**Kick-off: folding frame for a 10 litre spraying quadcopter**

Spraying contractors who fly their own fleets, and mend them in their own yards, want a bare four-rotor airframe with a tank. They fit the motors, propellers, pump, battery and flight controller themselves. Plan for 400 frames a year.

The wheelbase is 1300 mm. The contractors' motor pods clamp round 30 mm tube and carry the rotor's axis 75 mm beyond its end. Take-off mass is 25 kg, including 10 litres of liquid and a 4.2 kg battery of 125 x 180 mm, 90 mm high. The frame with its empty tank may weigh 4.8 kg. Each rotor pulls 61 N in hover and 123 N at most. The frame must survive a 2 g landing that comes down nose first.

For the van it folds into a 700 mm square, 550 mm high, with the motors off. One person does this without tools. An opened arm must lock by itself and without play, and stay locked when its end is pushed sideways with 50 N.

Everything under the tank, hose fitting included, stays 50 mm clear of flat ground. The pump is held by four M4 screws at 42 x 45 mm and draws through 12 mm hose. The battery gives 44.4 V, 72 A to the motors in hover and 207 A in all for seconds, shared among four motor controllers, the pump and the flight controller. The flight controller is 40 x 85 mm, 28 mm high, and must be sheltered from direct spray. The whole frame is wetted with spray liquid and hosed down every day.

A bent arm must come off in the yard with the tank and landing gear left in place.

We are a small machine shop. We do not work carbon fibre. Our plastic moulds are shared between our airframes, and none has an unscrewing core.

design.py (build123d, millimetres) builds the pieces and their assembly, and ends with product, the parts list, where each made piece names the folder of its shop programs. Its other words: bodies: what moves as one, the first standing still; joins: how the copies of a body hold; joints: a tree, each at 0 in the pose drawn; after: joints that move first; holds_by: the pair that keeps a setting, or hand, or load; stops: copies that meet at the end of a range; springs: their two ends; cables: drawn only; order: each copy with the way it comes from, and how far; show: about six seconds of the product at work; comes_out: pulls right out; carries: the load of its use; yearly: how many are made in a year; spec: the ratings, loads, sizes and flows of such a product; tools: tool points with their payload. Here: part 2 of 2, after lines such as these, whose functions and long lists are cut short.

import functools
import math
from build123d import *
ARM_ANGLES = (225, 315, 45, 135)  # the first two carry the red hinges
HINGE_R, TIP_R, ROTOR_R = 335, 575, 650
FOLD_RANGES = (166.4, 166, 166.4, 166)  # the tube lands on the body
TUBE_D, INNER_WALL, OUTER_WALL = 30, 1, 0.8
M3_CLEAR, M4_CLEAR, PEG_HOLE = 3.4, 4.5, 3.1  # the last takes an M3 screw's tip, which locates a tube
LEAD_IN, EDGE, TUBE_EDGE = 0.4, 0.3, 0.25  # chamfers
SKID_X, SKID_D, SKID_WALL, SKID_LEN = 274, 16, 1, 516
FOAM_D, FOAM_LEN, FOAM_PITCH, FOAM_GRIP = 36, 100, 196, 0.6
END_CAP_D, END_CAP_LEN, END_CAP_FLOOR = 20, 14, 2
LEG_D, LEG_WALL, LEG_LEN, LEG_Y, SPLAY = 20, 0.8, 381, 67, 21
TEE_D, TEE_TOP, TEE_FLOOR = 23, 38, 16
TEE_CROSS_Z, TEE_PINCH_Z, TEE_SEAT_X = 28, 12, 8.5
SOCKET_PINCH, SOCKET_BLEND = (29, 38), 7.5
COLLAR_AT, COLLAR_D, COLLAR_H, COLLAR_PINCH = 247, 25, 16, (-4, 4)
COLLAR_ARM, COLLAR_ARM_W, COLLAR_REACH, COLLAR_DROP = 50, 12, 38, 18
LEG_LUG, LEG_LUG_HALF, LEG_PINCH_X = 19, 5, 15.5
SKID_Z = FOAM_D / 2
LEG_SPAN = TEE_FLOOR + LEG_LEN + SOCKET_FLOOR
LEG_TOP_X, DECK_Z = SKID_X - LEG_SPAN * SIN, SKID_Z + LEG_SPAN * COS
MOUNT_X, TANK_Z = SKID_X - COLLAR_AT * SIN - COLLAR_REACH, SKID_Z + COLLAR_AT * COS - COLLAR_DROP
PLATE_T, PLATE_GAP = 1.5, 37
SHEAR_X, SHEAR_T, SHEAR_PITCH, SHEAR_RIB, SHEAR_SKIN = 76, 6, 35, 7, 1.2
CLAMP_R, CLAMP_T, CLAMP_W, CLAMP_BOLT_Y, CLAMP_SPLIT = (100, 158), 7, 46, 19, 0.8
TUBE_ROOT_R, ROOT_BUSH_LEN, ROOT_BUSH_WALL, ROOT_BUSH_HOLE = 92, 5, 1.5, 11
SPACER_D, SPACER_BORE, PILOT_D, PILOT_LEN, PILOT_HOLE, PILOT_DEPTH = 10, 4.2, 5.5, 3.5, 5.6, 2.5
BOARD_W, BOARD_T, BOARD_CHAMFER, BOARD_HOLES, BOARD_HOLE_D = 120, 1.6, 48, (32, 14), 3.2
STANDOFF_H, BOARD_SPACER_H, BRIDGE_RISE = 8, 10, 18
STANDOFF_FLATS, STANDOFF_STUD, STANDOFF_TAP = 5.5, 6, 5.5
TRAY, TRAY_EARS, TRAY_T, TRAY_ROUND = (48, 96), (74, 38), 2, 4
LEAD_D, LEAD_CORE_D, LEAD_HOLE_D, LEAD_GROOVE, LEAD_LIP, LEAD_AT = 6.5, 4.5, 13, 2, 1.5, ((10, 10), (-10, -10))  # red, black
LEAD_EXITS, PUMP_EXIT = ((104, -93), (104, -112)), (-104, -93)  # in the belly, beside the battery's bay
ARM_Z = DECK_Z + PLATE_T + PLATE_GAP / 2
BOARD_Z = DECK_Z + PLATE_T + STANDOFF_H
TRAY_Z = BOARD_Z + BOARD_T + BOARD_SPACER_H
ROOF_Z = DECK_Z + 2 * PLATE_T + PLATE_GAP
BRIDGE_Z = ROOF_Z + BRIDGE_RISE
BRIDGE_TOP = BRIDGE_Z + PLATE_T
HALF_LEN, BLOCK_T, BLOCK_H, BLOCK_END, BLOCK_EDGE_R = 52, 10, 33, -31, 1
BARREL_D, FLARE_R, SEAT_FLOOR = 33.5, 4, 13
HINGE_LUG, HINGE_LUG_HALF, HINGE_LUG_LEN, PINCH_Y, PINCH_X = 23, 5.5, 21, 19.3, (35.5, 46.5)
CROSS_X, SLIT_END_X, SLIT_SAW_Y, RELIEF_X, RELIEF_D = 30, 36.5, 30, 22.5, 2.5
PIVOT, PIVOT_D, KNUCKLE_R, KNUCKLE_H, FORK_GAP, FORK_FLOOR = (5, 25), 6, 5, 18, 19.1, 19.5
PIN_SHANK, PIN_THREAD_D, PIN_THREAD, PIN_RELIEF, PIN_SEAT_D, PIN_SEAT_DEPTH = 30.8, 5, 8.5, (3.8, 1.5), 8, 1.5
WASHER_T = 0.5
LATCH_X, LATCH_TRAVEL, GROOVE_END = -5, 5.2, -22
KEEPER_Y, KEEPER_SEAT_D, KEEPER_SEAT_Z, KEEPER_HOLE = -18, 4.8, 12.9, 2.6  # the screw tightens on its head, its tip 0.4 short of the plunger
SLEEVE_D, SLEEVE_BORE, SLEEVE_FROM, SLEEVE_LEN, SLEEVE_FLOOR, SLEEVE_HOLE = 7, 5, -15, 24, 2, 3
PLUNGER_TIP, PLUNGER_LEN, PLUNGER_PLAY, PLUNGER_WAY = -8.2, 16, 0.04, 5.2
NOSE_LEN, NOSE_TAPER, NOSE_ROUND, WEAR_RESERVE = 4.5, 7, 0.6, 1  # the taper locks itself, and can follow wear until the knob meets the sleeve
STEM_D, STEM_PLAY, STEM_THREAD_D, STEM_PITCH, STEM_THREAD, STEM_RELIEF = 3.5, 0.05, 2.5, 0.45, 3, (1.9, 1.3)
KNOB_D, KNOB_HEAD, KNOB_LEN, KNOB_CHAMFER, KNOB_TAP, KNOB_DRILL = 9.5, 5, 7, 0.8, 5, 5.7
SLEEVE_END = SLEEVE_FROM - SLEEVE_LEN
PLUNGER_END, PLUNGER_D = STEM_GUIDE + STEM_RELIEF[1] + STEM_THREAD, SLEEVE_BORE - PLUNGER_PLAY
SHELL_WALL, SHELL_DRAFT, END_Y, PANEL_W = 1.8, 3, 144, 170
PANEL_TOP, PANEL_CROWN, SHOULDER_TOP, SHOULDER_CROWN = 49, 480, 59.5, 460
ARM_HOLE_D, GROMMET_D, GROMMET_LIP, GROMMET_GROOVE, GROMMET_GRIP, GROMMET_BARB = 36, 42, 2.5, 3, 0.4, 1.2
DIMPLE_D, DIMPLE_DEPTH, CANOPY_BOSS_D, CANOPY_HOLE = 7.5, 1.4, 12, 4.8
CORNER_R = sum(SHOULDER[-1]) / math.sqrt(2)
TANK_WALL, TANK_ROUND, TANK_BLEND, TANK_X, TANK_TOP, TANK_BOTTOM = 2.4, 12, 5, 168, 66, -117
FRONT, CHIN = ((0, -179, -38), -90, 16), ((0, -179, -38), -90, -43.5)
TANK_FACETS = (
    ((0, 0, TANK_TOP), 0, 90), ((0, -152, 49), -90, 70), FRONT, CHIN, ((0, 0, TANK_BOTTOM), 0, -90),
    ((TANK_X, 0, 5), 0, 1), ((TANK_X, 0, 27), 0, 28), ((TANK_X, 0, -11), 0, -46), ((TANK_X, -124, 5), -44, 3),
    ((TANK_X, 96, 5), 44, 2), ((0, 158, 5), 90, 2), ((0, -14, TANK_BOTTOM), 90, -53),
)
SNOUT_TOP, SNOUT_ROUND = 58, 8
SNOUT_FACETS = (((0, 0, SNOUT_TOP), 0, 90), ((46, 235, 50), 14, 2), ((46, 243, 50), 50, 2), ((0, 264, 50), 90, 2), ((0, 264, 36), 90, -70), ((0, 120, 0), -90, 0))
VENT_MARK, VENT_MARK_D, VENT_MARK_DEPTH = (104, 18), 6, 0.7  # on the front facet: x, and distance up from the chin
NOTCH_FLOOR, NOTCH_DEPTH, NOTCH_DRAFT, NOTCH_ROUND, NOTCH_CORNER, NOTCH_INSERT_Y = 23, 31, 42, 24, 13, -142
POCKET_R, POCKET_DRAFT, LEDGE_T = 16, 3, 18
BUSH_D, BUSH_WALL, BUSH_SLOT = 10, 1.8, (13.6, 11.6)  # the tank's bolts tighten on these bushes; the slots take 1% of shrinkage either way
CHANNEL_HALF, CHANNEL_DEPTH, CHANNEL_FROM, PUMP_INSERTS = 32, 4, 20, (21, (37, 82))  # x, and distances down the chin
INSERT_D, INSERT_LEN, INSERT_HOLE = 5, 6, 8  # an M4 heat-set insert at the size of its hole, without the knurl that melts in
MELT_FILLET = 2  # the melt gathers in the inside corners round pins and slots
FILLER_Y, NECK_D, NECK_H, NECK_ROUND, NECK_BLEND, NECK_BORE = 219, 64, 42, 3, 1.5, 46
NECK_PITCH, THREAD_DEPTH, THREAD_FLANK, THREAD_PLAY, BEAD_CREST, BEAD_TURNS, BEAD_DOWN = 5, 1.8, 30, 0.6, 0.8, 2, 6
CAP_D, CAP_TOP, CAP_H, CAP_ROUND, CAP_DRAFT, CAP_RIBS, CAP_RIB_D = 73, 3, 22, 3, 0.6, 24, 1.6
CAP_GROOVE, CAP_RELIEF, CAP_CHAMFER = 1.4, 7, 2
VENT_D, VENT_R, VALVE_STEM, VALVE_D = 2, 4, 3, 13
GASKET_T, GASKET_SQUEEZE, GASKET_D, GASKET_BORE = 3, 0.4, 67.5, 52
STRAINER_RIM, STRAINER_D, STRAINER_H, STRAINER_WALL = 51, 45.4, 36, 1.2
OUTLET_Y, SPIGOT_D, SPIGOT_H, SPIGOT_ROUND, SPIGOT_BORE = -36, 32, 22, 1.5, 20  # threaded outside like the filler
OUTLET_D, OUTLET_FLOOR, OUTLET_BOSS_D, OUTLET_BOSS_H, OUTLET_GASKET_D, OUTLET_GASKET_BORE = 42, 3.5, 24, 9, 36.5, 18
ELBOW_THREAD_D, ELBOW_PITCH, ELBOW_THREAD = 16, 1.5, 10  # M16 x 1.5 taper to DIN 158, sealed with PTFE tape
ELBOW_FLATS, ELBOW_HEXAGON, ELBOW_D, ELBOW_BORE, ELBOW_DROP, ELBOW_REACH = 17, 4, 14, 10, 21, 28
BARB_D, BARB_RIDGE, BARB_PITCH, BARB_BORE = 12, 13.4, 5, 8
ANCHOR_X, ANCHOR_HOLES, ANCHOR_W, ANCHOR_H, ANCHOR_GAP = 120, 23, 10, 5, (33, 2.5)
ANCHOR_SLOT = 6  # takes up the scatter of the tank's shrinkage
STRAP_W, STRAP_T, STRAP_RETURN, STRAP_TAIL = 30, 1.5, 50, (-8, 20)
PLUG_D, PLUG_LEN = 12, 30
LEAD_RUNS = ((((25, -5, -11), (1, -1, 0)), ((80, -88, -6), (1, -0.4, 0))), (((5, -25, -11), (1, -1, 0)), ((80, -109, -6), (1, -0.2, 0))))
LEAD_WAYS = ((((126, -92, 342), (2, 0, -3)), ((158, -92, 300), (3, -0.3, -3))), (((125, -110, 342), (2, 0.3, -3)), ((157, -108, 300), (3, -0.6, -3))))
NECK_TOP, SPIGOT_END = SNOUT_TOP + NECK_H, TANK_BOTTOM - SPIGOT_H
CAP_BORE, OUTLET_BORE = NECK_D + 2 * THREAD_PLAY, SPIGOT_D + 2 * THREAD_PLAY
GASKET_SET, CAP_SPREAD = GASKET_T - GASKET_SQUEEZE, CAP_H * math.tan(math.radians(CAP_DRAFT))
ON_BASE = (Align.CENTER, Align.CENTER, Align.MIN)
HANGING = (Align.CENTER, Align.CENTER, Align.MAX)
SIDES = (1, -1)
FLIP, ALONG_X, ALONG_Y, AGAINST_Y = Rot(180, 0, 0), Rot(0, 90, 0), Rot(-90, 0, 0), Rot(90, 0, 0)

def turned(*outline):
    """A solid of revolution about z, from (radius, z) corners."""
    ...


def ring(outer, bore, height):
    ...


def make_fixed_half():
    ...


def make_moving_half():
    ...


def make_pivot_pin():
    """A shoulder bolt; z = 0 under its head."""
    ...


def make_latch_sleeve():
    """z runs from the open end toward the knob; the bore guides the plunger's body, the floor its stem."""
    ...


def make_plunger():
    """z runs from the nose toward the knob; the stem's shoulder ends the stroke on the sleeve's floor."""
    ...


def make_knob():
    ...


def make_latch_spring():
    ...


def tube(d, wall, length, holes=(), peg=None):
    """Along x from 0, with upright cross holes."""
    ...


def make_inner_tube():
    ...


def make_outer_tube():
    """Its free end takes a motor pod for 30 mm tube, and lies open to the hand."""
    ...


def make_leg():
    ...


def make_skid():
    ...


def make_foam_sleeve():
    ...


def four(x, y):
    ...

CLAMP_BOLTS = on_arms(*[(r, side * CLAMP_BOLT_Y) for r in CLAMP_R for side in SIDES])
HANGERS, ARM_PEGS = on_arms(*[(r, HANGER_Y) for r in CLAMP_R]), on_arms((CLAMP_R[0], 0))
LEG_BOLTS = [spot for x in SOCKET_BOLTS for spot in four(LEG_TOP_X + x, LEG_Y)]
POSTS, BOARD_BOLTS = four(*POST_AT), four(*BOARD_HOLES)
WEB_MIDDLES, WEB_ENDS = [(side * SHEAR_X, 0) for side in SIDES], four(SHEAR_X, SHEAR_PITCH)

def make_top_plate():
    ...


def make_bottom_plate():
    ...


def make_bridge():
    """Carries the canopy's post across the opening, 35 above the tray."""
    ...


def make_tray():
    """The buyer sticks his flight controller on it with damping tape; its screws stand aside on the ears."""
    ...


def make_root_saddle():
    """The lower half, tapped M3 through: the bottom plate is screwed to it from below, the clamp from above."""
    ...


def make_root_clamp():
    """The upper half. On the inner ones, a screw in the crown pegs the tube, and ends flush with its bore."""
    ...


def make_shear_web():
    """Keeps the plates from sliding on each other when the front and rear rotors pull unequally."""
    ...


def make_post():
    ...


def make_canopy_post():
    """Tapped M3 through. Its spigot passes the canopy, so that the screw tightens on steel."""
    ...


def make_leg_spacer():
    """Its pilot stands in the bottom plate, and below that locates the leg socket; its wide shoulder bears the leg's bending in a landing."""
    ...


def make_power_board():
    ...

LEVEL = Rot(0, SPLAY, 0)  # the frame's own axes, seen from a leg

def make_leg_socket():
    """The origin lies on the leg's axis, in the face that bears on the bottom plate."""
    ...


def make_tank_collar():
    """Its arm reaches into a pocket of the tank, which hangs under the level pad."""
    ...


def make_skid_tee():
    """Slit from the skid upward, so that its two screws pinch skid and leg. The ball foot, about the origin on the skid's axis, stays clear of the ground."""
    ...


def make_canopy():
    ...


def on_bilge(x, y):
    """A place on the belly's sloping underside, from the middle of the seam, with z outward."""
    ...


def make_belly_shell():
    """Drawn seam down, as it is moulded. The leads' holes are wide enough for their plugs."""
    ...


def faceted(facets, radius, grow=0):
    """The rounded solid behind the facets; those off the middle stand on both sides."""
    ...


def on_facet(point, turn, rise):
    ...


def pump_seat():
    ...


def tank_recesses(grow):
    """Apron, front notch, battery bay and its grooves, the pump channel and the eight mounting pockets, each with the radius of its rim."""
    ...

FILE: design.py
def tank_inserts():
    """Where the M4 inserts lie, z outward: under the strap anchors, in the notch, and on the chin for the buyer's pump."""
    x, downs = PUMP_INSERTS
    return [*[Pos(*spot, TANK_TOP) for spot in four(ANCHOR_X, ANCHOR_HOLES)], Pos(0, NOTCH_INSERT_Y, NOTCH_FLOOR), *[pump_seat() * Pos(side * x, -down) for down in downs for side in SIDES]]


def thread_turn(root, crest):
    """One right-hand turn of a trapezoid that stands out from the radius `root`, from z = 0 on +x."""
    half, sunk = crest / 2, 0.4
    foot = half + (THREAD_DEPTH + sunk) * math.tan(math.radians(THREAD_FLANK))
    with BuildPart() as turn:
        with BuildSketch(Plane.XZ):
            with BuildLine():
                Polyline((root - sunk, -foot), (root + THREAD_DEPTH, -half), (root + THREAD_DEPTH, half), (root - sunk, foot), close=True)
            make_face()
        sweep(path=Helix(NECK_PITCH, NECK_PITCH, root, mode=Mode.PRIVATE), is_frenet=True)
    return turn.part


def neck(d, height, rounding, inset):
    """Stands on z = 0 and is blended into it; its outside is threaded."""
    r, reach = d / 2 - inset, d / 2 + NECK_BLEND
    with BuildPart() as part:
        with BuildSketch(Plane.XZ):
            with BuildLine():
                Polyline((r, NECK_BLEND), (r, height - inset), (0, height - inset), (0, -inset), (reach, -inset))
                RadiusArc((reach, -inset), (r, NECK_BLEND), NECK_BLEND + inset)
            make_face()
        revolve(axis=Axis.Z)
        if not inset:
            fillet(part.edges().group_by(Axis.Z)[-1], rounding)
            with Locations(*[(0, 0, height - BEAD_DOWN - NECK_PITCH * (k + 1)) for k in range(BEAD_TURNS)]):
                add(thread_turn(r, BEAD_CREST))
    return part.part


@functools.cache
def tank_body(inset):
    """The tank's outside (0), or the room in it (its wall), with both necks still shut."""
    body = faceted(TANK_FACETS, TANK_ROUND, -inset)
    snout = faceted(SNOUT_FACETS, SNOUT_ROUND, -inset)
    joined = body + snout
    body = joined.fillet(TANK_BLEND + inset, new_edges(body, snout, combined=joined))
    for recess, rim in tank_recesses(inset):
        cut = body - recess
        body = cut.fillet(rim - inset, new_edges(body, recess, combined=cut))
    with BuildPart() as tank:
        add(body)
        with Locations((0, FILLER_Y, SNOUT_TOP)):
            add(neck(NECK_D, NECK_H, NECK_ROUND, inset))
        with Locations(Pos(0, OUTLET_Y, TANK_BOTTOM) * FLIP):
            add(neck(SPIGOT_D, SPIGOT_H, SPIGOT_ROUND, inset))
        with BuildSketch(Plane.XY.offset(1)):
            with Locations(*four(MOUNT_X, LEG_Y)):
                SlotOverall(*[size + 2 * inset for size in BUSH_SLOT])
        extrude(amount=-LEDGE_T - 2, mode=Mode.SUBTRACT)
        if inset:
            fillet(tank.edges(Select.NEW), MELT_FILLET)
        else:  # where the mould's vent stood, welded shut
            with Locations(on_facet(*FRONT) * Pos(*VENT_MARK)):
                Cone(1, VENT_MARK_D / 2, VENT_MARK_DEPTH, align=HANGING, mode=Mode.SUBTRACT)
        with BuildPart(mode=Mode.PRIVATE) as pin:
            Cylinder(INSERT_D / 2 + inset, INSERT_HOLE + inset, align=HANGING)
            if inset:
                fillet(pin.edges().sort_by(Axis.Z)[0], inset + 0.5)
        with Locations(*tank_inserts()):
            add(pin.part, mode=Mode.SUBTRACT)
        if inset:
            fillet(tank.edges(Select.NEW), MELT_FILLET)
    return tank.part


def make_tank():
    with BuildPart() as tank:
        add(tank_body(0))
        add(tank_body(TANK_WALL), mode=Mode.SUBTRACT)
        for bore, y, z in ((NECK_BORE, FILLER_Y, NECK_TOP), (SPIGOT_BORE, OUTLET_Y, SPIGOT_END)):
            with Locations((0, y, z)):
                Cylinder(bore / 2, 4 * TANK_WALL, mode=Mode.SUBTRACT)
    return tank.part


# The gasket presses the cap up, so that its groove bears on the underside of the neck's thread.
CAP_THREAD_Z = -GASKET_SET - BEAD_DOWN + (CAP_GROOVE - BEAD_CREST) / 2 + THREAD_PLAY * math.tan(math.radians(THREAD_FLANK)) - 0.05


def cap_outside():
    """z = 0 is the face that presses the gasket."""
    r = CAP_D / 2
    with BuildPart() as cap:
        add(turned((0, -CAP_H), (r + CAP_SPREAD, -CAP_H), (r, CAP_TOP), (0, CAP_TOP)))
        fillet(cap.edges().group_by(Axis.Z)[-1], CAP_ROUND)
        with Locations((0, 0, -CAP_H)):
            with PolarLocations(r, CAP_RIBS):
                Cone(CAP_RIB_D / 2, CAP_RIB_D / 4, CAP_H - 1, align=ON_BASE)
    return cap.part


def threaded_skirt(blank, bore):
    """Bores and threads a cap below z = 0; the relief behind the thread centres the gasket and keeps it in. Both ends of the thread are chamfered to below its root."""
    r, root = bore / 2, bore / 2 + CAP_CHAMFER
    with BuildPart() as cap:
        add(blank)
        add(turned((0, 0), (root, 0), (root, -CAP_RELIEF), (r, -CAP_RELIEF - CAP_CHAMFER), (r, CAP_CHAMFER - CAP_H), (root, -CAP_H), (0, -CAP_H)), mode=Mode.SUBTRACT)
        for k in range(math.ceil(CAP_H / NECK_PITCH)):
            with Locations((0, 0, CAP_THREAD_Z - k * NECK_PITCH)):
                add(thread_turn(r, CAP_GROOVE), mode=Mode.SUBTRACT)
    return cap.part


def make_filler_cap():
    """Air comes in through four holes over the umbrella valve as the tank drains."""
    with BuildPart() as cap:
        add(threaded_skirt(cap_outside(), CAP_BORE))
        Hole(VALVE_STEM / 2)
        with PolarLocations(VENT_R, 4):
            Hole(VENT_D / 2)
    return cap.part


def make_tank_bush():
    return tube(BUSH_D, BUSH_WALL, LEDGE_T)


def make_cap_gasket():
    return ring(GASKET_D, GASKET_BORE, GASKET_T)


def make_outlet_gasket():
    return ring(OUTLET_GASKET_D, OUTLET_GASKET_BORE, GASKET_T)


def make_outlet():
    """A knurled cap with a tapped boss for the hose elbow, screwed over the tank's spigot; z = 0 is the face that presses the gasket."""
    r, boss, bore = OUTLET_D / 2, OUTLET_BOSS_D / 2, ELBOW_THREAD_D / 2
    blank = turned((bore, OUTLET_BOSS_H), (boss - LEAD_IN, OUTLET_BOSS_H), (boss, OUTLET_BOSS_H - LEAD_IN), (boss, OUTLET_FLOOR),
                   (r - 1, OUTLET_FLOOR), (r, OUTLET_FLOOR - 1), (r, 0.5 - CAP_H), (r - 0.5, -CAP_H), (bore, -CAP_H))
    return threaded_skirt(blank, OUTLET_BORE)


def anchor_outline():
    with BuildSketch() as outline:
        SlotCenterToCenter(2 * ANCHOR_HOLES, ANCHOR_W, rotation=90)
    return outline.sketch


def anchor_slot():
    with BuildSketch() as slot:
        SlotOverall(ANCHOR_SLOT, M4_CLEAR, rotation=90)
    return slot.sketch


def make_strap_anchor():
    with BuildPart() as anchor:
        extrude(anchor_outline(), amount=ANCHOR_H)
        Box(2 * ANCHOR_W, *ANCHOR_GAP, align=ON_BASE, mode=Mode.SUBTRACT)
        with BuildSketch():
            with GridLocations(0, 2 * ANCHOR_HOLES, 1, 2):
                add(anchor_slot())
        extrude(amount=ANCHOR_H, mode=Mode.SUBTRACT)
    return anchor.part


# ================================================================ bought parts
def make_strap():
    """Hook-and-loop webbing, folded back round both anchors; the long end is let out to pull it tight over the battery."""
    low, high, end = ANCHOR_GAP[1] - STRAP_T / 2, ANCHOR_H + STRAP_T / 2, ANCHOR_X + ANCHOR_W / 2
    lying, bar = low + STRAP_T + 0.1, ANCHOR_X - ANCHOR_W
    with BuildPart() as strap:
        with BuildSketch(Plane.XZ):
            with BuildLine() as path:
                Line((-end, low), (end, low))
                for side, tail in ((-1, [(STRAP_RETURN - end, lying)]), (1, [(STRAP_TAIL[0] + 30, lying), STRAP_TAIL])):
                    ThreePointArc((side * end, low), (side * (end + (high - low) / 2), (low + high) / 2), (side * end, high))
                    FilletPolyline((side * end, high), (side * bar, high), (side * (bar - 12), lying), *tail, radius=10)
            make_face(path.wire().offset_2d(STRAP_T / 2).edges())
        extrude(amount=STRAP_W / 2, both=True)
    return strap.part


def make_strainer():
    r, wall = STRAINER_D / 2, STRAINER_WALL
    with BuildPart() as strainer:
        add(turned((0, -STRAINER_H), (r - 3, -STRAINER_H), (r, 0), (STRAINER_RIM / 2, 0), (STRAINER_RIM / 2, wall), (r - wall, wall), (r - wall - 3, wall - STRAINER_H), (0, wall - STRAINER_H)))
        with Locations((0, 0, -STRAINER_H)):
            with PolarLocations(12, 4):  # windows for its nylon gauze
                Cylinder(6, 2 * wall, align=ON_BASE, mode=Mode.SUBTRACT)
    return strainer.part


def make_vent_valve():
    """An umbrella valve: it lets air in and no liquid out."""
    r, stem = VALVE_D / 2, VALVE_STEM / 2
    return turned((0, -1), (r / 2, -1), (r, -0.4), (r, 0), (stem, 0), (stem, CAP_TOP), (stem + 0.5, CAP_TOP), (stem - 0.5, CAP_TOP + 1.5), (0, CAP_TOP + 1.5))


def barb_outline():
    """(radius, z) from the tip down to the elbow's knee, for hose of 12 mm bore."""
    tip = ELBOW_REACH
    ridges = [corner for z in (tip, tip - BARB_PITCH - 2) for corner in ((BARB_D / 2 - 0.5 * (z == tip), z), (BARB_RIDGE / 2, z - BARB_PITCH + 0.5), (BARB_RIDGE / 2, z - BARB_PITCH), (BARB_D / 2, z - BARB_PITCH))]
    return [*ridges, (BARB_D / 2, 0)]


def make_hose_elbow():
    """Leads the pump's suction hose off level, clear of the ground; z = 0 is the end of its thread."""
    with BuildPart() as elbow:
        Cylinder(ELBOW_D / 2, ELBOW_DROP + ELBOW_D / 2, align=ON_BASE)
        fillet(elbow.edges().group_by(Axis.Z)[-1], 0.8)
        Cylinder(ELBOW_THREAD_D / 2, ELBOW_THREAD, align=ON_BASE)
        with BuildSketch(Plane.XY.offset(ELBOW_THREAD)):
            RegularPolygon(ELBOW_FLATS / 2, 6, major_radius=False)
        extrude(amount=ELBOW_HEXAGON)
        with Locations(Pos(0, 0, ELBOW_DROP) * ALONG_X):
            add(turned((0, 0), (0, ELBOW_REACH), *barb_outline()))
            Cylinder(BARB_BORE / 2, ELBOW_REACH, align=ON_BASE, mode=Mode.SUBTRACT)
        Cylinder(ELBOW_BORE / 2, ELBOW_DROP + ELBOW_BORE / 2, align=ON_BASE, mode=Mode.SUBTRACT)
    return elbow.part


def make_lead_tie():
    """Drawn tight round a lead inside its grommet, it keeps a pull off the solder."""
    with BuildPart() as tie:
        add(ring(LEAD_D + 2, LEAD_D, 2.5))
        with Locations((LEAD_D / 2, 0)):
            Box(4.5, 4.5, 3.5, align=(Align.MIN, Align.CENTER, Align.MIN))
    return tie.part


def make_end_cap():
    r, bore = END_CAP_D / 2, (SKID_D - FOAM_GRIP / 2) / 2
    with BuildPart() as cap:
        add(turned((0, END_CAP_FLOOR), (r, END_CAP_FLOOR), (r, END_CAP_FLOOR - END_CAP_LEN), (bore, END_CAP_FLOOR - END_CAP_LEN), (bore, 0), (0, 0)))
        fillet(cap.edges().group_by(Axis.Z)[-1], 1.5)
    return cap.part


def grommet(bore, hole, outside, groove, lip):
    """Its flange lies on the panel at z = 0; the smaller lip behind the groove tapers, to be pushed through the hole."""
    r, barb = hole / 2, hole / 2 + GROMMET_BARB
    with BuildPart() as part:
        add(turned((bore / 2, lip), (outside / 2, lip), (outside / 2, 0), (r, 0), (r, -groove), (barb, -groove), (barb, -groove - lip / 3), (r - EDGE, -groove - lip), (bore / 2, -groove - lip)))
        fillet(part.edges().group_by(Axis.Z)[-1].sort_by(SortBy.LENGTH)[-1], 0.8 * lip)
    return part.part


def make_pump_grommet():
    """Blind: the buyer pierces it for his pump's lead."""
    with BuildPart() as part:
        add(grommet(LEAD_D, LEAD_HOLE_D, LEAD_HOLE_D + 4, LEAD_GROOVE, LEAD_LIP))
        Cylinder(LEAD_D / 2, 1, align=ON_BASE)
    return part.part


def make_root_bush():
    """Covers the tube's sawn end, z = 0; its skin closes round the motor leads and keeps spray in the tube."""
    r, wall = TUBE_D / 2 - INNER_WALL + GROMMET_GRIP / 2, ROOT_BUSH_WALL
    with BuildPart() as bush:
        add(turned((ROOT_BUSH_HOLE / 2, -wall), (TUBE_D / 2 - EDGE, -wall), (TUBE_D / 2 - EDGE, 0), (r, 0), (r, ROOT_BUSH_LEN), (r - wall, ROOT_BUSH_LEN), (r - wall, -wall / 3), (ROOT_BUSH_HOLE / 2, -wall / 3)))
        fillet(bush.edges().group_by(Axis.Z)[0].sort_by(SortBy.LENGTH)[-1], 1)
    return bush.part


def standoff(length):
    """Hexagonal, with an M3 stud below z = 0 and an M3 thread in its top."""
    with BuildPart() as part:
        with BuildSketch():
            RegularPolygon(STANDOFF_FLATS / 2, 6, major_radius=False)
        extrude(amount=length)
        Cylinder(1.5, STANDOFF_STUD, align=HANGING)
        with Locations((0, 0, length)):
            Hole(1.5, STANDOFF_TAP)
    return part.part


def make_plug():
    return turned((0, 0), (PLUG_D / 2 - 0.5, 0), (PLUG_D / 2, 4), (PLUG_D / 2, PLUG_LEN), (4, PLUG_LEN), (4, PLUG_LEN - 14), (0, PLUG_LEN - 14))


def screw(d, length, button=False):
    """ISO 4762, or ISO 7380 with a button head."""
    head_d, head_h, key = {3: (5.7, 1.65, 2), 4: (7.6, 2.2, 2.5)}[d] if button else {2.5: (4.5, 2.5, 2), 3: (5.5, 3, 2.5), 4: (7, 4, 3), 6: (10, 6, 5)}[d]
    crown = [(head_d / 2, 0.15 * head_h), (0.42 * head_d, 0.6 * head_h), (0.25 * head_d, head_h)] if button else [(head_d / 2, 0.9 * head_h), (0.45 * head_d, head_h)]
    with BuildPart() as part:
        add(turned((0, -length), (0.4 * d, -length), (d / 2, 0.1 * d - length), (d / 2, 0), (head_d / 2, 0), *crown, (0, head_h)))
        with BuildSketch(Plane.XY.offset(head_h)):
            RegularPolygon(key / 2, 6, major_radius=False)
        extrude(amount=-0.55 * head_h, mode=Mode.SUBTRACT)
    return part.part


def lock_nut(d):
    """ISO 7040."""
    flats, hexagon, height = {3: (5.5, 2.4, 4), 5: (8, 4.7, 6.2)}[d]
    with BuildPart() as nut:
        with BuildSketch():
            RegularPolygon(flats / 2, 6, major_radius=False)
        extrude(amount=hexagon)
        with Locations((0, 0, hexagon)):
            Cone(0.47 * flats, 0.4 * flats, height - hexagon, align=ON_BASE)
        Hole(d / 2)
    return nut.part


# ================================================================ assembly
ARMS = [Pos(0, 0, ARM_Z) * Rot(0, 0, angle) for angle in ARM_ANGLES]
HINGES = [arm * Pos(HINGE_R, 0) for arm in ARMS]
GEARS = [Rot(0, 0, turn) * Pos(SKID_X, 0, SKID_Z) for turn in (0, 180)]
LEGS = [gear * Pos(0, y) * Rot(0, -SPLAY, 0) for gear in GEARS for y in (-LEG_Y, LEG_Y)]
SOCKETS, COLLARS = [leg * Pos(0, 0, LEG_SPAN) for leg in LEGS], [leg * Pos(0, 0, COLLAR_AT) for leg in LEGS]
TANK = Pos(0, 0, TANK_Z)
FILLER, DRAIN = TANK * Pos(0, FILLER_Y, NECK_TOP), TANK * Pos(0, OUTLET_Y, SPIGOT_END) * FLIP
ELBOW = DRAIN * Pos(0, 0, GASKET_SET) * Rot(0, 0, 180)
MOUNTS = [collar * LEVEL * Pos(-COLLAR_REACH, 0, -COLLAR_DROP - LEDGE_T) * FLIP for collar in COLLARS]
EXITS = [Pos(0, 0, ARM_Z) * on_bilge(*spot) for spot in (*LEAD_EXITS, PUMP_EXIT)]
CANOPY_SEAT = Pos(0, 0, ARM_Z + PANEL_TOP - DIMPLE_DEPTH)
TANK_WASHER, BELLY_WASHER, CANOPY_WASHER = (18, 6.4, 1.6), (7, 3.2, 0.5), (7, 3.2, 1)

if __name__ == "__main__":
    fixed_half, moving_half, inner_tube, outer_tube = make_fixed_half(), make_moving_half(), make_inner_tube(), make_outer_tube()
    pivot_pin, latch_sleeve, plunger, knob, latch_spring = make_pivot_pin(), make_latch_sleeve(), make_plunger(), make_knob(), make_latch_spring()
    root_saddle, root_clamp, shear_web, frame_post, leg_spacer = make_root_saddle(), make_root_clamp(), make_shear_web(), make_post(), make_leg_spacer()
    leg_socket, leg_tube, tank_collar, skid_tee, skid, foam_sleeve = make_leg_socket(), make_leg(), make_tank_collar(), make_skid_tee(), make_skid(), make_foam_sleeve()
    end_cap, strap_anchor, plug, m3_nut, m5_nut = make_end_cap(), make_strap_anchor(), make_plug(), lock_nut(3), lock_nut(5)
    keeper, m3x8, m3x10, m3x16, m3x30, m3x40, m4x50, m6x30 = screw(2.5, 10), screw(3, 8), screw(3, 10), screw(3, 16), screw(3, 30), screw(3, 40), screw(4, 50), screw(6, 30)
    m3x4_button, m3x5_button, m3x6_button, m3x10_button, m4x10_button = screw(3, 4, True), screw(3, 5, True), screw(3, 6, True), screw(3, 10, True), screw(4, 10, True)
    thrust_washer, tank_washer, belly_washer, insert = ring(2 * KNUCKLE_R, PIVOT_D + 0.1, WASHER_T), ring(*TANK_WASHER), ring(*BELLY_WASHER), ring(INSERT_D, 4, -INSERT_LEN)
    arm_grommet = grommet(TUBE_D - GROMMET_GRIP, ARM_HOLE_D, GROMMET_D, GROMMET_GROOVE, GROMMET_LIP)
    belly_grommet, root_bush, lead_tie, tank_bush = grommet(LEAD_D, LEAD_HOLE_D, LEAD_HOLE_D + 4, LEAD_GROOVE, LEAD_LIP), make_root_bush(), make_lead_tie(), make_tank_bush()
    board_standoff, board_spacer, bridge_standoff = standoff(STANDOFF_H), standoff(BOARD_SPACER_H), standoff(BRIDGE_RISE)
    assembly = Compound(children=[
        Pos(0, 0, DECK_Z) * make_bottom_plate(),  # Bottom plate-1
        Pos(0, 0, ROOF_Z - PLATE_T) * make_top_plate(),  # Top plate-1
        *[arm * Pos(r, 0) * FLIP * root_saddle for arm in ARMS for r in CLAMP_R],  # Root saddle
        *[arm * Pos(r, 0) * root_clamp for arm in ARMS for r in CLAMP_R],  # Root clamp
        *[Pos(x, y, ROOF_Z) * m3x30 for x, y in CLAMP_BOLTS],  # Clamp screw
        *[Pos(x, y, DECK_Z) * FLIP * m3x8 for x, y in CLAMP_BOLTS],  # Saddle screw
        *[Pos(x, y, ROOF_Z) * m3x6_button for x, y in HANGERS],  # Hanger screw
        *[Pos(x, y, ROOF_Z) * m3x6_button for x, y in ARM_PEGS],  # Arm peg screw
        *[Pos(x, y, DECK_Z + PLATE_T) * frame_post for x, y in POSTS],  # Post
        *[Pos(x, y, ROOF_Z) * m3x8 for x, y in POSTS],  # Post screw
        *[Rot(0, 0, turn) * Pos(SHEAR_X, 0, ARM_Z) * shear_web for turn in (0, 180)],  # Shear web
        *[Pos(x, y, DECK_Z) * FLIP * m3x8 for x, y in WEB_MIDDLES + WEB_ENDS],  # Foot screw
        *[Pos(x, y, ROOF_Z) * m3x8 for x, y in WEB_ENDS],  # Web screw
        *[Pos(x, y, ROOF_Z) * bridge_standoff for x, y in WEB_MIDDLES],  # Bridge standoff
        Pos(0, 0, BRIDGE_Z) * make_bridge(),  # Bridge-1
        *[place * m3x5_button for place in (Pos(0, 0, BRIDGE_Z) * FLIP, *[Pos(x, y, BRIDGE_TOP) for x, y in WEB_MIDDLES])],  # Bridge screw
        Pos(0, 0, BRIDGE_TOP) * make_canopy_post(),  # Canopy post-1
        *[Pos(x, y, DECK_Z + PLATE_T) * leg_spacer for x, y in LEG_BOLTS],  # Leg spacer
        *[Pos(x, y, ROOF_Z) * m4x50 for x, y in LEG_BOLTS],  # Leg bolt
        Pos(0, 0, BOARD_Z) * make_power_board(),  # Power board-1
        Pos(0, 0, TRAY_Z) * make_tray(),  # Controller tray-1
        *[Pos(x, y, DECK_Z + PLATE_T) * board_standoff for x, y in BOARD_BOLTS],  # Standoff
        *[Pos(x, y, DECK_Z) * FLIP * m3_nut for x, y in BOARD_BOLTS],  # Standoff nut
        *[Pos(x, y, BOARD_Z + BOARD_T) * board_spacer for x, y in BOARD_BOLTS],  # Board spacer
        *[Pos(x, y, TRAY_Z + TRAY_T) * m3x6_button for x, y in BOARD_BOLTS],  # Board screw
        *[place * Pos(0, 0, -SHELL_WALL) * FLIP * belly_grommet for place in EXITS[:2]],  # Belly grommet
        EXITS[2] * make_pump_grommet(),  # Pump grommet-1
        *[place * Pos(0, 0, -SHELL_WALL - LEAD_LIP) * FLIP * Rot(0, 0, 180) * lead_tie for place in EXITS[:2]],  # Lead tie
        Plane(LEAD_WAYS[0][-1][0], z_dir=LEAD_WAYS[0][-1][1]).location * plug,  # Red plug-1
        Plane(LEAD_WAYS[1][-1][0], z_dir=LEAD_WAYS[1][-1][1]).location * plug,  # Black plug-1
        Pos(0, 0, ARM_Z) * make_canopy(),  # Canopy-1
        CANOPY_SEAT * ring(*CANOPY_WASHER),  # Canopy washer-1
        CANOPY_SEAT * Pos(0, 0, CANOPY_WASHER[2]) * m3x5_button,  # Canopy screw-1
        Pos(0, 0, ARM_Z) * FLIP * make_belly_shell(),  # Belly shell-1
        *[Pos(x, y, DECK_Z - SHELL_WALL) * FLIP * belly_washer for x, y in POSTS],  # Belly washer
        *[Pos(x, y, DECK_Z - SHELL_WALL - BELLY_WASHER[2]) * FLIP * m3x10 for x, y in POSTS],  # Belly screw
        *[arm * Pos(CORNER_R, 0) * ALONG_X * arm_grommet for arm in ARMS],  # Arm grommet
        *[arm * Pos(TUBE_ROOT_R, 0) * inner_tube for arm in ARMS],  # Inner tube
        *[arm * Pos(TUBE_ROOT_R, 0) * ALONG_X * root_bush for arm in ARMS],  # Root bush
        *[hinge * Pos(SEAT_FLOOR, 0) * outer_tube for hinge in HINGES],  # Outer tube
        *[hinge * fixed_half for hinge in HINGES[:2]],  # Red fixed half
        *[hinge * fixed_half for hinge in HINGES[2:]],  # Black fixed half
        *[hinge * moving_half for hinge in HINGES[:2]],  # Red moving half
        *[hinge * moving_half for hinge in HINGES[2:]],  # Black moving half
        *[hinge * Pos(side * x, PINCH_Y, HINGE_LUG_HALF) * m3x10_button for hinge in HINGES for side in (-1, 1) for x in PINCH_X],  # Hinge screw

        *[hinge * Pos(side * CROSS_X, 0, BARREL_D / 2) * m3x40 for hinge in HINGES for side in (-1, 1)],  # Cross screw
        *[hinge * Pos(side * CROSS_X, 0, -BARREL_D / 2) * FLIP * m3_nut for hinge in HINGES for side in (-1, 1)],  # Cross nut
        *[hinge * Pos(*PIVOT, BLOCK_H / 2 - PIN_SEAT_DEPTH) * pivot_pin for hinge in HINGES],  # Pivot pin
        *[hinge * Pos(*PIVOT, -BLOCK_H / 2) * FLIP * m5_nut for hinge in HINGES],  # Pivot nut
        *[hinge * Pos(*PIVOT, z) * thrust_washer for hinge in HINGES for z in (KNUCKLE_H / 2, -KNUCKLE_H / 2 - WASHER_T)],  # Thrust washer
        *[hinge * Pos(LATCH_X, SLEEVE_FROM) * AGAINST_Y * latch_sleeve for hinge in HINGES],  # Latch sleeve
        *[hinge * Pos(LATCH_X, PLUNGER_TIP) * AGAINST_Y * plunger for hinge in HINGES],  # Plunger
        *[hinge * Pos(LATCH_X, PLUNGER_TIP - PLUNGER_LEN) * AGAINST_Y * latch_spring for hinge in HINGES],  # Latch spring
        *[hinge * Pos(LATCH_X, SLEEVE_END - WEAR_RESERVE) * AGAINST_Y * knob for hinge in HINGES],  # Latch knob
        *[hinge * Pos(LATCH_X, KEEPER_Y, KEEPER_SEAT_Z) * keeper for hinge in HINGES],  # Keeper screw
        *[socket * leg_socket for socket in SOCKETS],  # Leg socket
        *[socket * Pos(LEG_PINCH_X, -LEG_LUG_HALF, -depth) * AGAINST_Y * m3x10_button for socket in SOCKETS for depth in SOCKET_PINCH],  # Socket screw
        *[leg * Plane((0, 0, TEE_FLOOR), x_dir=(0, 0, 1), z_dir=(1, 0, 0)).location * leg_tube for leg in LEGS],  # Leg
        *[collar * tank_collar for collar in COLLARS],  # Tank collar
        *[collar * Pos(LEG_PINCH_X, -LEG_LUG_HALF, z) * AGAINST_Y * m3x10_button for collar in COLLARS for z in COLLAR_PINCH],  # Collar screw
        *[collar * Pos(0, -COLLAR_D / 2) * AGAINST_Y * m3x4_button for collar in COLLARS],  # Collar peg screw
        *[leg * skid_tee for leg in LEGS],  # Skid tee
        *[leg * Pos(TEE_SEAT_X, 0, TEE_PINCH_Z) * ALONG_X * m3x16 for leg in LEGS],  # Tee screw
        *[leg * Pos(TEE_D / 2, 0, TEE_CROSS_Z) * ALONG_X * m3x30 for leg in LEGS],  # Leg screw
        *[leg * Pos(-TEE_D / 2, 0, TEE_CROSS_Z) * ALONG_X * FLIP * m3_nut for leg in LEGS],  # Leg nut
        *[gear * Pos(0, -SKID_LEN / 2) * Rot(0, 0, 90) * skid for gear in GEARS],  # Skid
        *[gear * Pos(0, y - FOAM_LEN / 2) * Rot(0, 0, 90) * foam_sleeve for gear in GEARS for y in (-FOAM_PITCH, 0, FOAM_PITCH)],  # Foam sleeve
        *[gear * way * Pos(0, 0, SKID_LEN / 2) * end_cap for gear in GEARS for way in (AGAINST_Y, ALONG_Y)],  # End cap
        TANK * make_tank(),  # Tank-1
        *[TANK * place * insert for place in tank_inserts()],  # Insert
        *[mount * ALONG_X * tank_bush for mount in MOUNTS],  # Tank bush
        *[mount * tank_washer for mount in MOUNTS],  # Tank washer
        *[mount * Pos(0, 0, TANK_WASHER[2]) * m6x30 for mount in MOUNTS],  # Tank bolt
        *[TANK * Pos(side * ANCHOR_X, 0, TANK_TOP) * strap_anchor for side in SIDES],  # Strap anchor
        *[TANK * Pos(x, y, TANK_TOP + ANCHOR_H) * m4x10_button for x, y in four(ANCHOR_X, ANCHOR_HOLES)],  # Anchor screw
        TANK * Pos(0, 0, TANK_TOP) * make_strap(),  # Battery strap-1
        FILLER * make_strainer(),  # Strainer-1
        FILLER * Pos(0, 0, -GASKET_SQUEEZE) * make_cap_gasket(),  # Cap gasket-1
        FILLER * Pos(0, 0, GASKET_SET) * make_filler_cap(),  # Filler cap-1
        FILLER * Pos(0, 0, GASKET_SET) * make_vent_valve(),  # Vent valve-1
        DRAIN * Pos(0, 0, -GASKET_SQUEEZE) * make_outlet_gasket(),  # Outlet gasket-1
        DRAIN * Pos(0, 0, GASKET_SET) * make_outlet(),  # Outlet-1
        ELBOW * make_hose_elbow(),  # Hose elbow-1
    ])


# ================================================================ product
UP, DOWN = (0, 0, 1), (0, 0, -1)


def at(place, x=0, y=0, z=0):
    return [round(v, 4) for v in (place * Pos(x, y, z)).position]


def way(place, x=0, y=0, z=0):
    return [round(v, 6) for v in (place * Pos(x, y, z)).position - place.position]


def some(name, count, k=0):
    """The k-th set of so many copies."""
    return [f"{name}-{k * count + i + 1}" for i in range(count)]


def half(kind, k):
    return f"{'Red' if k < 2 else 'Black'} {kind} half-{k % 2 + 1}"


def put(copies, side=None, travel=30, **more):
    return {"put": [copies] if isinstance(copies, str) else copies, **({"from": list(side), "travel": travel} if side else {}), **more}


def arm_steps(k):
    """An arm is built aside, slid into its slack clamps and pegged; then their screws are tightened."""
    n, out, inward, pivot_side, knob_side = k + 1, way(HINGES[k], x=1), way(HINGES[k], x=-1), way(HINGES[k], y=1), way(HINGES[k], y=-1)
    latch = [put(f"Latch sleeve-{n}"), put(f"Latch spring-{n}", pivot_side), put(f"Plunger-{n}", pivot_side, 40), put(f"Latch knob-{n}", knob_side, 10)]
    return [{"group": f"arm {n}", "steps": [
        put(half("fixed", k)), put(half("moving", k), out), put(some("Thrust washer", 2, k), pivot_side, 15), put(f"Pivot pin-{n}", UP, 45), put(f"Pivot nut-{n}", DOWN, 10),
        {"group": f"latch {n}", "steps": latch}, put(f"@latch {n}", knob_side), put(f"Keeper screw-{n}", UP, 15),
        put(f"Inner tube-{n}", inward, 45), put(f"Outer tube-{n}", out, 45), put(some("Cross screw", 2, k), UP, 45), put(some("Cross nut", 2, k), DOWN, 10),
        put(some("Hinge screw", 4, k), UP, 15), put(f"Arm grommet-{n}", inward, 100), put(f"Root bush-{n}", inward, 10)]},
        put(f"@arm {n}", out, 90), put(f"Arm peg screw-{n}", UP, 10)]


def gear_steps(k):
    leg = LEGS[2 * k]
    up, out, fore, aft = way(leg, z=1), way(leg, x=1), way(leg, y=-1), way(leg, y=1)
    tees, foams, caps = some("Skid tee", 2, k), some("Foam sleeve", 3, k), some("End cap", 2, k)
    ends = [put(name, side, travel) for i, side in enumerate((fore, aft)) for name, travel in ((tees[i], 210), (foams[2 * i], 120), (caps[i], 20))]
    return [{"group": f"gear {k + 1}", "steps": [
        put(f"Skid-{k + 1}"), put(foams[1], fore, 320), *ends, put(some("Leg", 2, k), up), put(some("Leg screw", 2, k), out, 35), put(some("Leg nut", 2, k), way(leg, x=-1), 10),
        put(some("Tee screw", 2, k), out, 20), put(some("Tank collar", 2, k), up, 170), put(some("Collar peg screw", 2, k), fore, 10), put(some("Collar screw", 4, k), fore, 15)]},
        put(f"@gear {k + 1}", way(leg, z=-1), 40), put(some("Socket screw", 4, k), fore, 15)]


def made(folder, material, finish, **more):
    return {"folder": folder, "material": material, "finish": finish, **more}


def bought(name, finish, **more):
    return {"bought": name, "finish": finish, **more}


def standoff_of(length, grams):
    threads = [thread(True, 3, 0.5, (0, 0, -STANDOFF_STUD), (0, 0, 0)), thread(False, 3, 0.5, (0, 0, length), (0, 0, length - STANDOFF_TAP))]
    return bought(f"hexagon standoff M3 x {length}, male and female", "aluminium", material=ALUMINIUM, grams=grams, threads=threads)


def lead_way(spot, run, place, hanging):
    """From the board, under the bottom plate and square through its grommet to the plug."""
    inside = [((*spot, BOARD_Z), DOWN), *[((x, y, DECK_Z + z), heading) for (x, y, z), heading in run]]
    return [["frame", *point] for point in (*inside, *[(at(place, z=z), way(place, z=1)) for z in (-4, 2)], *hanging)]


def thread(male, d, pitch, start, end):
    return {"male": male, "d": d, "pitch": pitch, "from": list(start), "to": list(end)}


ALUMINIUM, ALLOY, STAINLESS, HARD_STAINLESS, BRONZE, LAMINATE = "aluminium 6061-T6", "aluminium 7075-T6", "stainless steel 303", "stainless steel 420", "phosphor bronze", "phenolic laminate"
CARBON = "#26272a anodised aluminium"
BLACK, RED, WHITE, STEEL, BLACKENED = "#17181a anodised aluminium", "#c42a24 anodised aluminium", "#eeeff2 plastic", "stainless steel", "blackened steel"
FOUR = range(4)
CAP_TURN = 4 * 360

product = {
    "name": "Folding 10 litre spraying quadcopter frame",
    "yearly": 400,
    "pieces": {
        "Canopy": made("canopy", "ASA", WHITE),
        "Belly shell": made("belly_shell", "ASA", WHITE),
        "Top plate": made("top_plate", ALLOY, CARBON),
        "Bottom plate": made("bottom_plate", ALLOY, CARBON),
        "Bridge": made("bridge", ALLOY, CARBON),
        "Controller tray": made("tray", LAMINATE, "black plastic"),
        "Root saddle": made("root_saddle", ALLOY, BLACK),
        "Root clamp": made("root_clamp", ALLOY, BLACK),
        "Shear web": made("shear_web", ALUMINIUM, BLACK),
        "Post": made("post", ALUMINIUM, BLACK),
        "Canopy post": made("canopy_post", STAINLESS, STEEL),
        "Leg spacer": made("leg_spacer", ALUMINIUM, BLACK),
        "Power board": made("power_board", "FR4", "green"),
        "Inner tube": made("inner_tube", ALLOY, CARBON),
        "Outer tube": made("outer_tube", ALUMINIUM, CARBON),
        "Red fixed half": made("fixed_half", ALLOY, RED),
        "Black fixed half": made("fixed_half", ALLOY, BLACK),
        "Red moving half": made("moving_half", ALLOY, RED),
        "Black moving half": made("moving_half", ALLOY, BLACK),
        "Pivot pin": made("pivot_pin", HARD_STAINLESS, BLACKENED),
        "Latch sleeve": made("latch_sleeve", BRONZE, "nickel"),
        "Plunger": made("plunger", HARD_STAINLESS, STEEL, threads=[thread(True, STEM_THREAD_D, STEM_PITCH, (0, 0, PLUNGER_END), (0, 0, PLUNGER_END - STEM_THREAD))]),
        "Latch knob": made("knob", STAINLESS, STEEL, threads=[thread(False, STEM_THREAD_D, STEM_PITCH, (0, 0, 0), (0, 0, KNOB_TAP))]),
        "Latch spring": made("latch_spring", "stainless steel 304", STEEL),
        "Leg socket": made("leg_socket", ALUMINIUM, BLACK),
        "Leg": made("leg", ALLOY, CARBON),
        "Tank collar": made("tank_collar", ALUMINIUM, BLACK),
        "Skid tee": made("skid_tee", ALUMINIUM, BLACK),
        "Skid": made("skid", ALLOY, "aluminium"),
        "Foam sleeve": made("foam_sleeve", "foam", "black foam"),
        "Tank": made("tank", "HDPE", "#e6e6e4 plastic"),
        "Tank bush": made("tank_bush", ALUMINIUM, "aluminium"),
        "Filler cap": made("filler_cap", "PP", "#dededd plastic"),
        "Cap gasket": made("cap_gasket", "rubber EPDM", "black rubber"),
        "Outlet": made("outlet", "acetal (POM)", "black plastic", threads=[thread(False, ELBOW_THREAD_D, ELBOW_PITCH, (0, 0, OUTLET_BOSS_H), (0, 0, 0))]),
        "Outlet gasket": made("outlet_gasket", "rubber EPDM", "black rubber"),
        "Strap anchor": made("strap_anchor", ALUMINIUM, BLACK),
        "Battery strap": bought("hook-and-loop battery strap, 30 mm webbing", "black fabric", material="fabric", grams=14),
        "Strainer": bought("filler strainer basket for a 46 mm neck", "white plastic", material="PP", grams=9),
        "Hose elbow": bought("screw-in elbow hose tail, M16 x 1.5 taper, for 12 mm hose", "black plastic", material="PP", grams=4.1,
                             threads=[thread(True, ELBOW_THREAD_D, ELBOW_PITCH, (0, 0, 0), (0, 0, ELBOW_THREAD))]),
        "End cap": bought("rubber end cap for 16 mm tube", "black rubber", material="rubber EPDM", grams=2.4),
        "Arm grommet": bought("rubber grommet 30 x 36 x 3", "black rubber", material="rubber EPDM", grams=4),
        "Root bush": bought("membrane grommet for a 28 mm bore", "black rubber", material="rubber EPDM", grams=1.5),
        "Belly grommet": bought("rubber grommet 6.5 x 13 x 2", "black rubber", material="rubber EPDM", grams=0.8),
        "Pump grommet": bought("blind rubber grommet 6.5 x 13 x 2", "black rubber", material="rubber EPDM", grams=0.9),
        "Lead tie": bought("cable tie 2.5 mm, trimmed", "black plastic", material="PA6", grams=0.15),
        "Vent valve": bought("umbrella valve 13 mm for a 3 mm hole", "black rubber", material="rubber FKM", grams=0.25),
        "Standoff": standoff_of(STANDOFF_H, 0.6),
        "Board spacer": standoff_of(BOARD_SPACER_H, 0.7),
        "Bridge standoff": standoff_of(BRIDGE_RISE, 1.3),
        "Red plug": bought("AS250 battery plug 250 A peak, plus pole", "red plastic", material="PA6", grams=11),
        "Black plug": bought("AS250 battery plug 250 A peak, minus pole", "black plastic", material="PA6", grams=11),
        "Canopy washer": bought("sealing washer for M3, stainless with a bonded EPDM face", STEEL, material="stainless steel 304", grams=0.15),
        "Tank washer": bought("large washer ISO 7093 for M6", STEEL, material="stainless steel 304", grams=2.8),
        "Thrust washer": bought("acetal shim washer 6 x 10 x 0.5", "black plastic", material="acetal (POM)", grams=0.04),
        "Insert": bought("INSERT M4x6", "nickel"),
        **{name: bought(size, BLACKENED) for name, size in {
            "Hinge screw": "ISO7380 M3x10", "Socket screw": "ISO7380 M3x10", "Cross screw": "ISO4762 M3x40", "Keeper screw": "ISO4762 M2.5x10", "Clamp screw": "ISO4762 M3x30"}.items()},
        **{name: bought(size, BLACKENED, material="stainless steel 304") for name, size in {"Leg screw": "ISO4762 M3x30", "Collar peg screw": "ISO7380 M3x4"}.items()},
        **{name: bought(size, STEEL) for name, size in {
            "Saddle screw": "ISO4762 M3x8", "Hanger screw": "ISO7380 M3x6", "Arm peg screw": "ISO7380 M3x6", "Post screw": "ISO4762 M3x8", "Foot screw": "ISO4762 M3x8", "Web screw": "ISO4762 M3x8",
            "Bridge screw": "ISO7380 M3x5", "Leg bolt": "ISO4762 M4x50", "Board screw": "ISO7380 M3x6", "Canopy screw": "ISO7380 M3x5", "Belly screw": "ISO4762 M3x10", "Belly washer": "ISO7089 M3",
            "Collar screw": "ISO7380 M3x10", "Tee screw": "ISO4762 M3x16", "Tank bolt": "ISO4762 M6x30", "Anchor screw": "ISO7380 M4x10",
            "Standoff nut": "ISO10511 M3", "Cross nut": "ISO10511 M3", "Leg nut": "ISO10511 M3", "Pivot nut": "ISO7040 M5"}.items()},
    },
    "bodies": {
        "frame": ["Bottom plate-1"],
        **{f"arm {k + 1}": [half("moving", k), *[f"{name}-{k + 1}" for name in ("Outer tube", "Pivot pin", "Pivot nut")], *some("Hinge screw", 4, k)[2:], f"Cross screw-{2 * k + 2}", f"Cross nut-{2 * k + 2}"] for k in FOUR},
        **{f"latch {k + 1}": [f"Plunger-{k + 1}", f"Latch knob-{k + 1}"] for k in FOUR},
        "cap": ["Filler cap-1", "Cap gasket-1", "Vent valve-1"],
        "drain": ["Outlet-1", "Outlet gasket-1", "Hose elbow-1"],
    },
    # Screws without a locknut, and the latch knobs, go on with thread-locker, which is not listed as a join
    # Those of the two shells have a dry nylon patch instead, since the liquid cracks ASA.
    # Pinch screws are tightened to 0.4 N m in the hinges, 0.9 in the leg sockets and 1.1 in the tees; the cross screws are only drawn snug.
    # Plunger, ramp and pivot are assembled with waterproof PTFE grease.
    "joins": [
        *[[f"{name}-{k + 1}", half(kind, k), "clamp"] for k in FOUR for name, kind in (("Inner tube", "fixed"), ("Outer tube", "moving"))],
        *[[f"Inner tube-{k + 1}", clamp, "clamp"] for k in FOUR for clamp in some("Root saddle", 2, k) + some("Root clamp", 2, k)],
        *[[f"Leg-{k + 1}", f"{name}-{k + 1}", "clamp"] for k in FOUR for name in ("Leg socket", "Tank collar")],
        *[[f"Skid-{k + 1}", name, join] for k in range(2) for piece, count, join in (("Skid tee", 2, "clamp"), ("Foam sleeve", 3, "press"), ("End cap", 2, "press")) for name in some(piece, count, k)],
        *[[f"{name}-{k + 1}", f"Inner tube-{k + 1}", "press"] for k in FOUR for name in ("Arm grommet", "Root bush")],
        *[[name, "Tank-1", "press"] for name in some("Insert", len(tank_inserts()))],
        *[["Battery strap-1", name, "tie"] for name in some("Strap anchor", 2)],  # folded back on its own hooks and loops
        ["Vent valve-1", "Filler cap-1", "snap"],
    ],
    "joints": [
        *[{"name": f"latch {k + 1}", "type": "slide", "on": "frame", "moves": f"latch {k + 1}", "at": at(hinge, LATCH_X, SLEEVE_FROM), "axis": way(hinge, y=-1), "range": [0, LATCH_TRAVEL]} for k, hinge in enumerate(HINGES)],
        *[{"name": f"fold {k + 1}", "type": "hinge", "on": "frame", "moves": f"arm {k + 1}", "at": at(hinge, *PIVOT), "axis": UP, "range": [0, FOLD_RANGES[k]],
           "after": {f"latch {k + 1}": LATCH_TRAVEL}, "holds_by": [f"Plunger-{k + 1}", half("moving", k)]} for k, hinge in enumerate(HINGES)],
        *[{"name": name, "type": "screw", "on": "frame", "moves": name, "at": at(place), "axis": way(place, z=1), "pitch": NECK_PITCH, "range": [0, CAP_TURN], "comes_out": True, "holds_by": [gasket, "Tank-1"]}
          for name, place, gasket in (("cap", FILLER, "Cap gasket-1"), ("drain", DRAIN, "Outlet gasket-1"))],
    ],
    "stops": [stop for k in FOUR for stop in (
        {"joint": f"fold {k + 1}", "at": 0, "between": [half("moving", k), half("fixed", k)]},
        {"joint": f"fold {k + 1}", "at": FOLD_RANGES[k], "between": [f"Outer tube-{k + 1}", "Canopy-1"]},
        {"joint": f"latch {k + 1}", "at": 0, "between": [f"Plunger-{k + 1}", half("moving", k)]},
        {"joint": f"latch {k + 1}", "at": LATCH_TRAVEL, "between": [f"Plunger-{k + 1}", f"Latch sleeve-{k + 1}"]})],
    "springs": [{"copy": f"Latch spring-{k + 1}", "from": [f"latch {k + 1}", at(hinge, LATCH_X, PLUNGER_TIP - PLUNGER_LEN)], "to": ["frame", at(hinge, LATCH_X, SLEEVE_END + SLEEVE_FLOOR)]} for k, hinge in enumerate(HINGES)],
    # One rail: 44.4 V from the buyer's 12-cell battery, 72 A in hover and 207 A for seconds, through two 8 AWG leads to the power board.
    # The board feeds four XT60 sockets (one motor controller an arm, 18 A in hover, 50 A at most) and two fused XT30 sockets (pump 5 A, controller's power module 2 A).
    # The buyer's motor leads run straight from the sockets into the tubes, in braided sleeve past the hinges; his pump's lead leaves by the blind grommet.
    # The motors' rail has no fuse, as on any multirotor: a blown one would drop the aircraft.
    # The frame has no motor, brake, sensor or stop button of its own; pulling the plugs makes it safe.
    "cables": [{"d": LEAD_D, "finish": colour, "through": lead_way(*lead)} for colour, *lead in zip(("red plastic", "black plastic"), LEAD_AT, LEAD_RUNS, EXITS, LEAD_WAYS)],
    "order": [
        put("Bottom plate-1"), put(some("Standoff", 4), UP, 10), put(some("Standoff nut", 4), DOWN, 10), put(some("Root saddle", 8), UP), put(some("Saddle screw", 16), DOWN, 12),
        put(some("Shear web", 2), UP, 45), put(some("Foot screw", 6), DOWN, 12), put(some("Leg spacer", 8), UP, 45),
        {"group": "roof", "steps": [put("Top plate-1"), put(some("Root clamp", 8), DOWN), put(some("Hanger screw", 8), UP, 10), put(some("Post", 4), DOWN), put(some("Post screw", 4), UP, 12)]},
        put("@roof", UP, 45), put(some("Web screw", 4) + some("Bridge standoff", 2), UP, 12), put(some("Clamp screw", 16), UP, 35), *[step for k in FOUR for step in arm_steps(k)],
        # Leads, ties, grommets and plugs are put on the board at the bench; the plugs pass the bottom plate's window and the belly's holes.
        # The leads' grommets so come from inside, lip first, and a pull on a lead seats their flanges.
        put("Power board-1", UP, 60), put(some("Board spacer", 4), UP), put("Controller tray-1", UP, 60), put(some("Board screw", 4), UP),
        {"group": "bridge", "steps": [put("Bridge-1"), put("Canopy post-1", UP), put("Bridge screw-1", DOWN, 12)]}, put("@bridge", UP), put(some("Bridge screw", 3)[1:], UP, 12),
        {"group": "belly", "steps": [
            put("Belly shell-1"), put(some("Belly grommet", 2), way(EXITS[0], z=-1), 10), put(some("Lead tie", 2), way(EXITS[0], z=-1), 10), put("Pump grommet-1", way(EXITS[2], z=1), 10)]},
        put("@belly", DOWN, 80), put(some("Belly washer", 4), DOWN, 45), put(some("Belly screw", 4), DOWN, 45),
        *[put(some("Leg socket", 2, k), path=[[0, 0, -PILOT_LEN], way(LEGS[2 * k], z=-40)]) for k in range(2)], put(some("Leg bolt", 8), UP, 55), *gear_steps(0), *gear_steps(1),
        {"group": "tank", "steps": [
            put("Tank-1"), *[put(f"Insert-{k + 1}", way(place, z=1), 10) for k, place in enumerate(tank_inserts())], put(some("Strap anchor", 2), UP, 10), put(some("Anchor screw", 4), UP, 15),
            put("Battery strap-1", in_place="threaded"), put("Strainer-1", UP, 45)]},
        put("@tank", DOWN, 100), put(some("Tank bush", 4), DOWN), put(some("Tank washer", 4), DOWN), put(some("Tank bolt", 4), DOWN, 40),
        {"group": "cap", "steps": [put("Filler cap-1"), put("Vent valve-1", DOWN), put("Cap gasket-1", DOWN)]}, put("@cap", UP, CAP_H, lead=NECK_PITCH, at=at(FILLER)),
        {"group": "drain", "steps": [put("Outlet-1"), put("Hose elbow-1", DOWN), put("Outlet gasket-1", UP)]}, put("@drain", DOWN, CAP_H, lead=NECK_PITCH, at=at(DRAIN)),
        put(["Red plug-1", "Black plug-1"], (1, 0, 0)), put("Canopy-1", UP, 60), put("Canopy washer-1", UP, 12), put("Canopy screw-1", UP, 12),
    ],
    "show": [
        {"move": {f"latch {k + 1}": LATCH_TRAVEL for k in FOUR}, "seconds": 0.5},
        {"move": {f"fold {k + 1}": 140 for k in FOUR}, "seconds": 1.8},
        {"move": {f"fold {k + 1}": 0 for k in FOUR}, "seconds": 1.8},
        {"move": {f"latch {k + 1}": 0 for k in FOUR}, "seconds": 0.4},
        {"move": {"cap": CAP_TURN, "drain": CAP_TURN}, "seconds": 1},
        {"move": {"cap": 0, "drain": 0}, "seconds": 1},
    ],
    "tools": [{"on": "Tank-1", "at": at(TANK), "payload_kg": 10}],
    "carries": [{"on": ["Tank-1"], "newtons": 145}],  # 10 litres and a 4.2 kg battery
    "spec": {
        "grams": 3700,
        "volts": 44.4,
        "loads": [
            *[{"on": f"Outer tube-{k + 1}", "newtons": 123, "way": UP, "at": at(arm, ROTOR_R)} for k, arm in enumerate(ARMS)],  # twice a rotor's share of 25 kg
            {"on": "Skid-1", "newtons": 245, "way": UP, "at": at(GEARS[0], y=-FOAM_PITCH)},  # a landing at 2 g on the two front sleeves
        ],
        "flows": [{"of": "water", "bar": 0.02, "in": at(FILLER, z=-10), "out": at(ELBOW, x=ELBOW_REACH - BARB_PITCH, z=ELBOW_DROP), "bore": BARB_BORE}],
    },
}
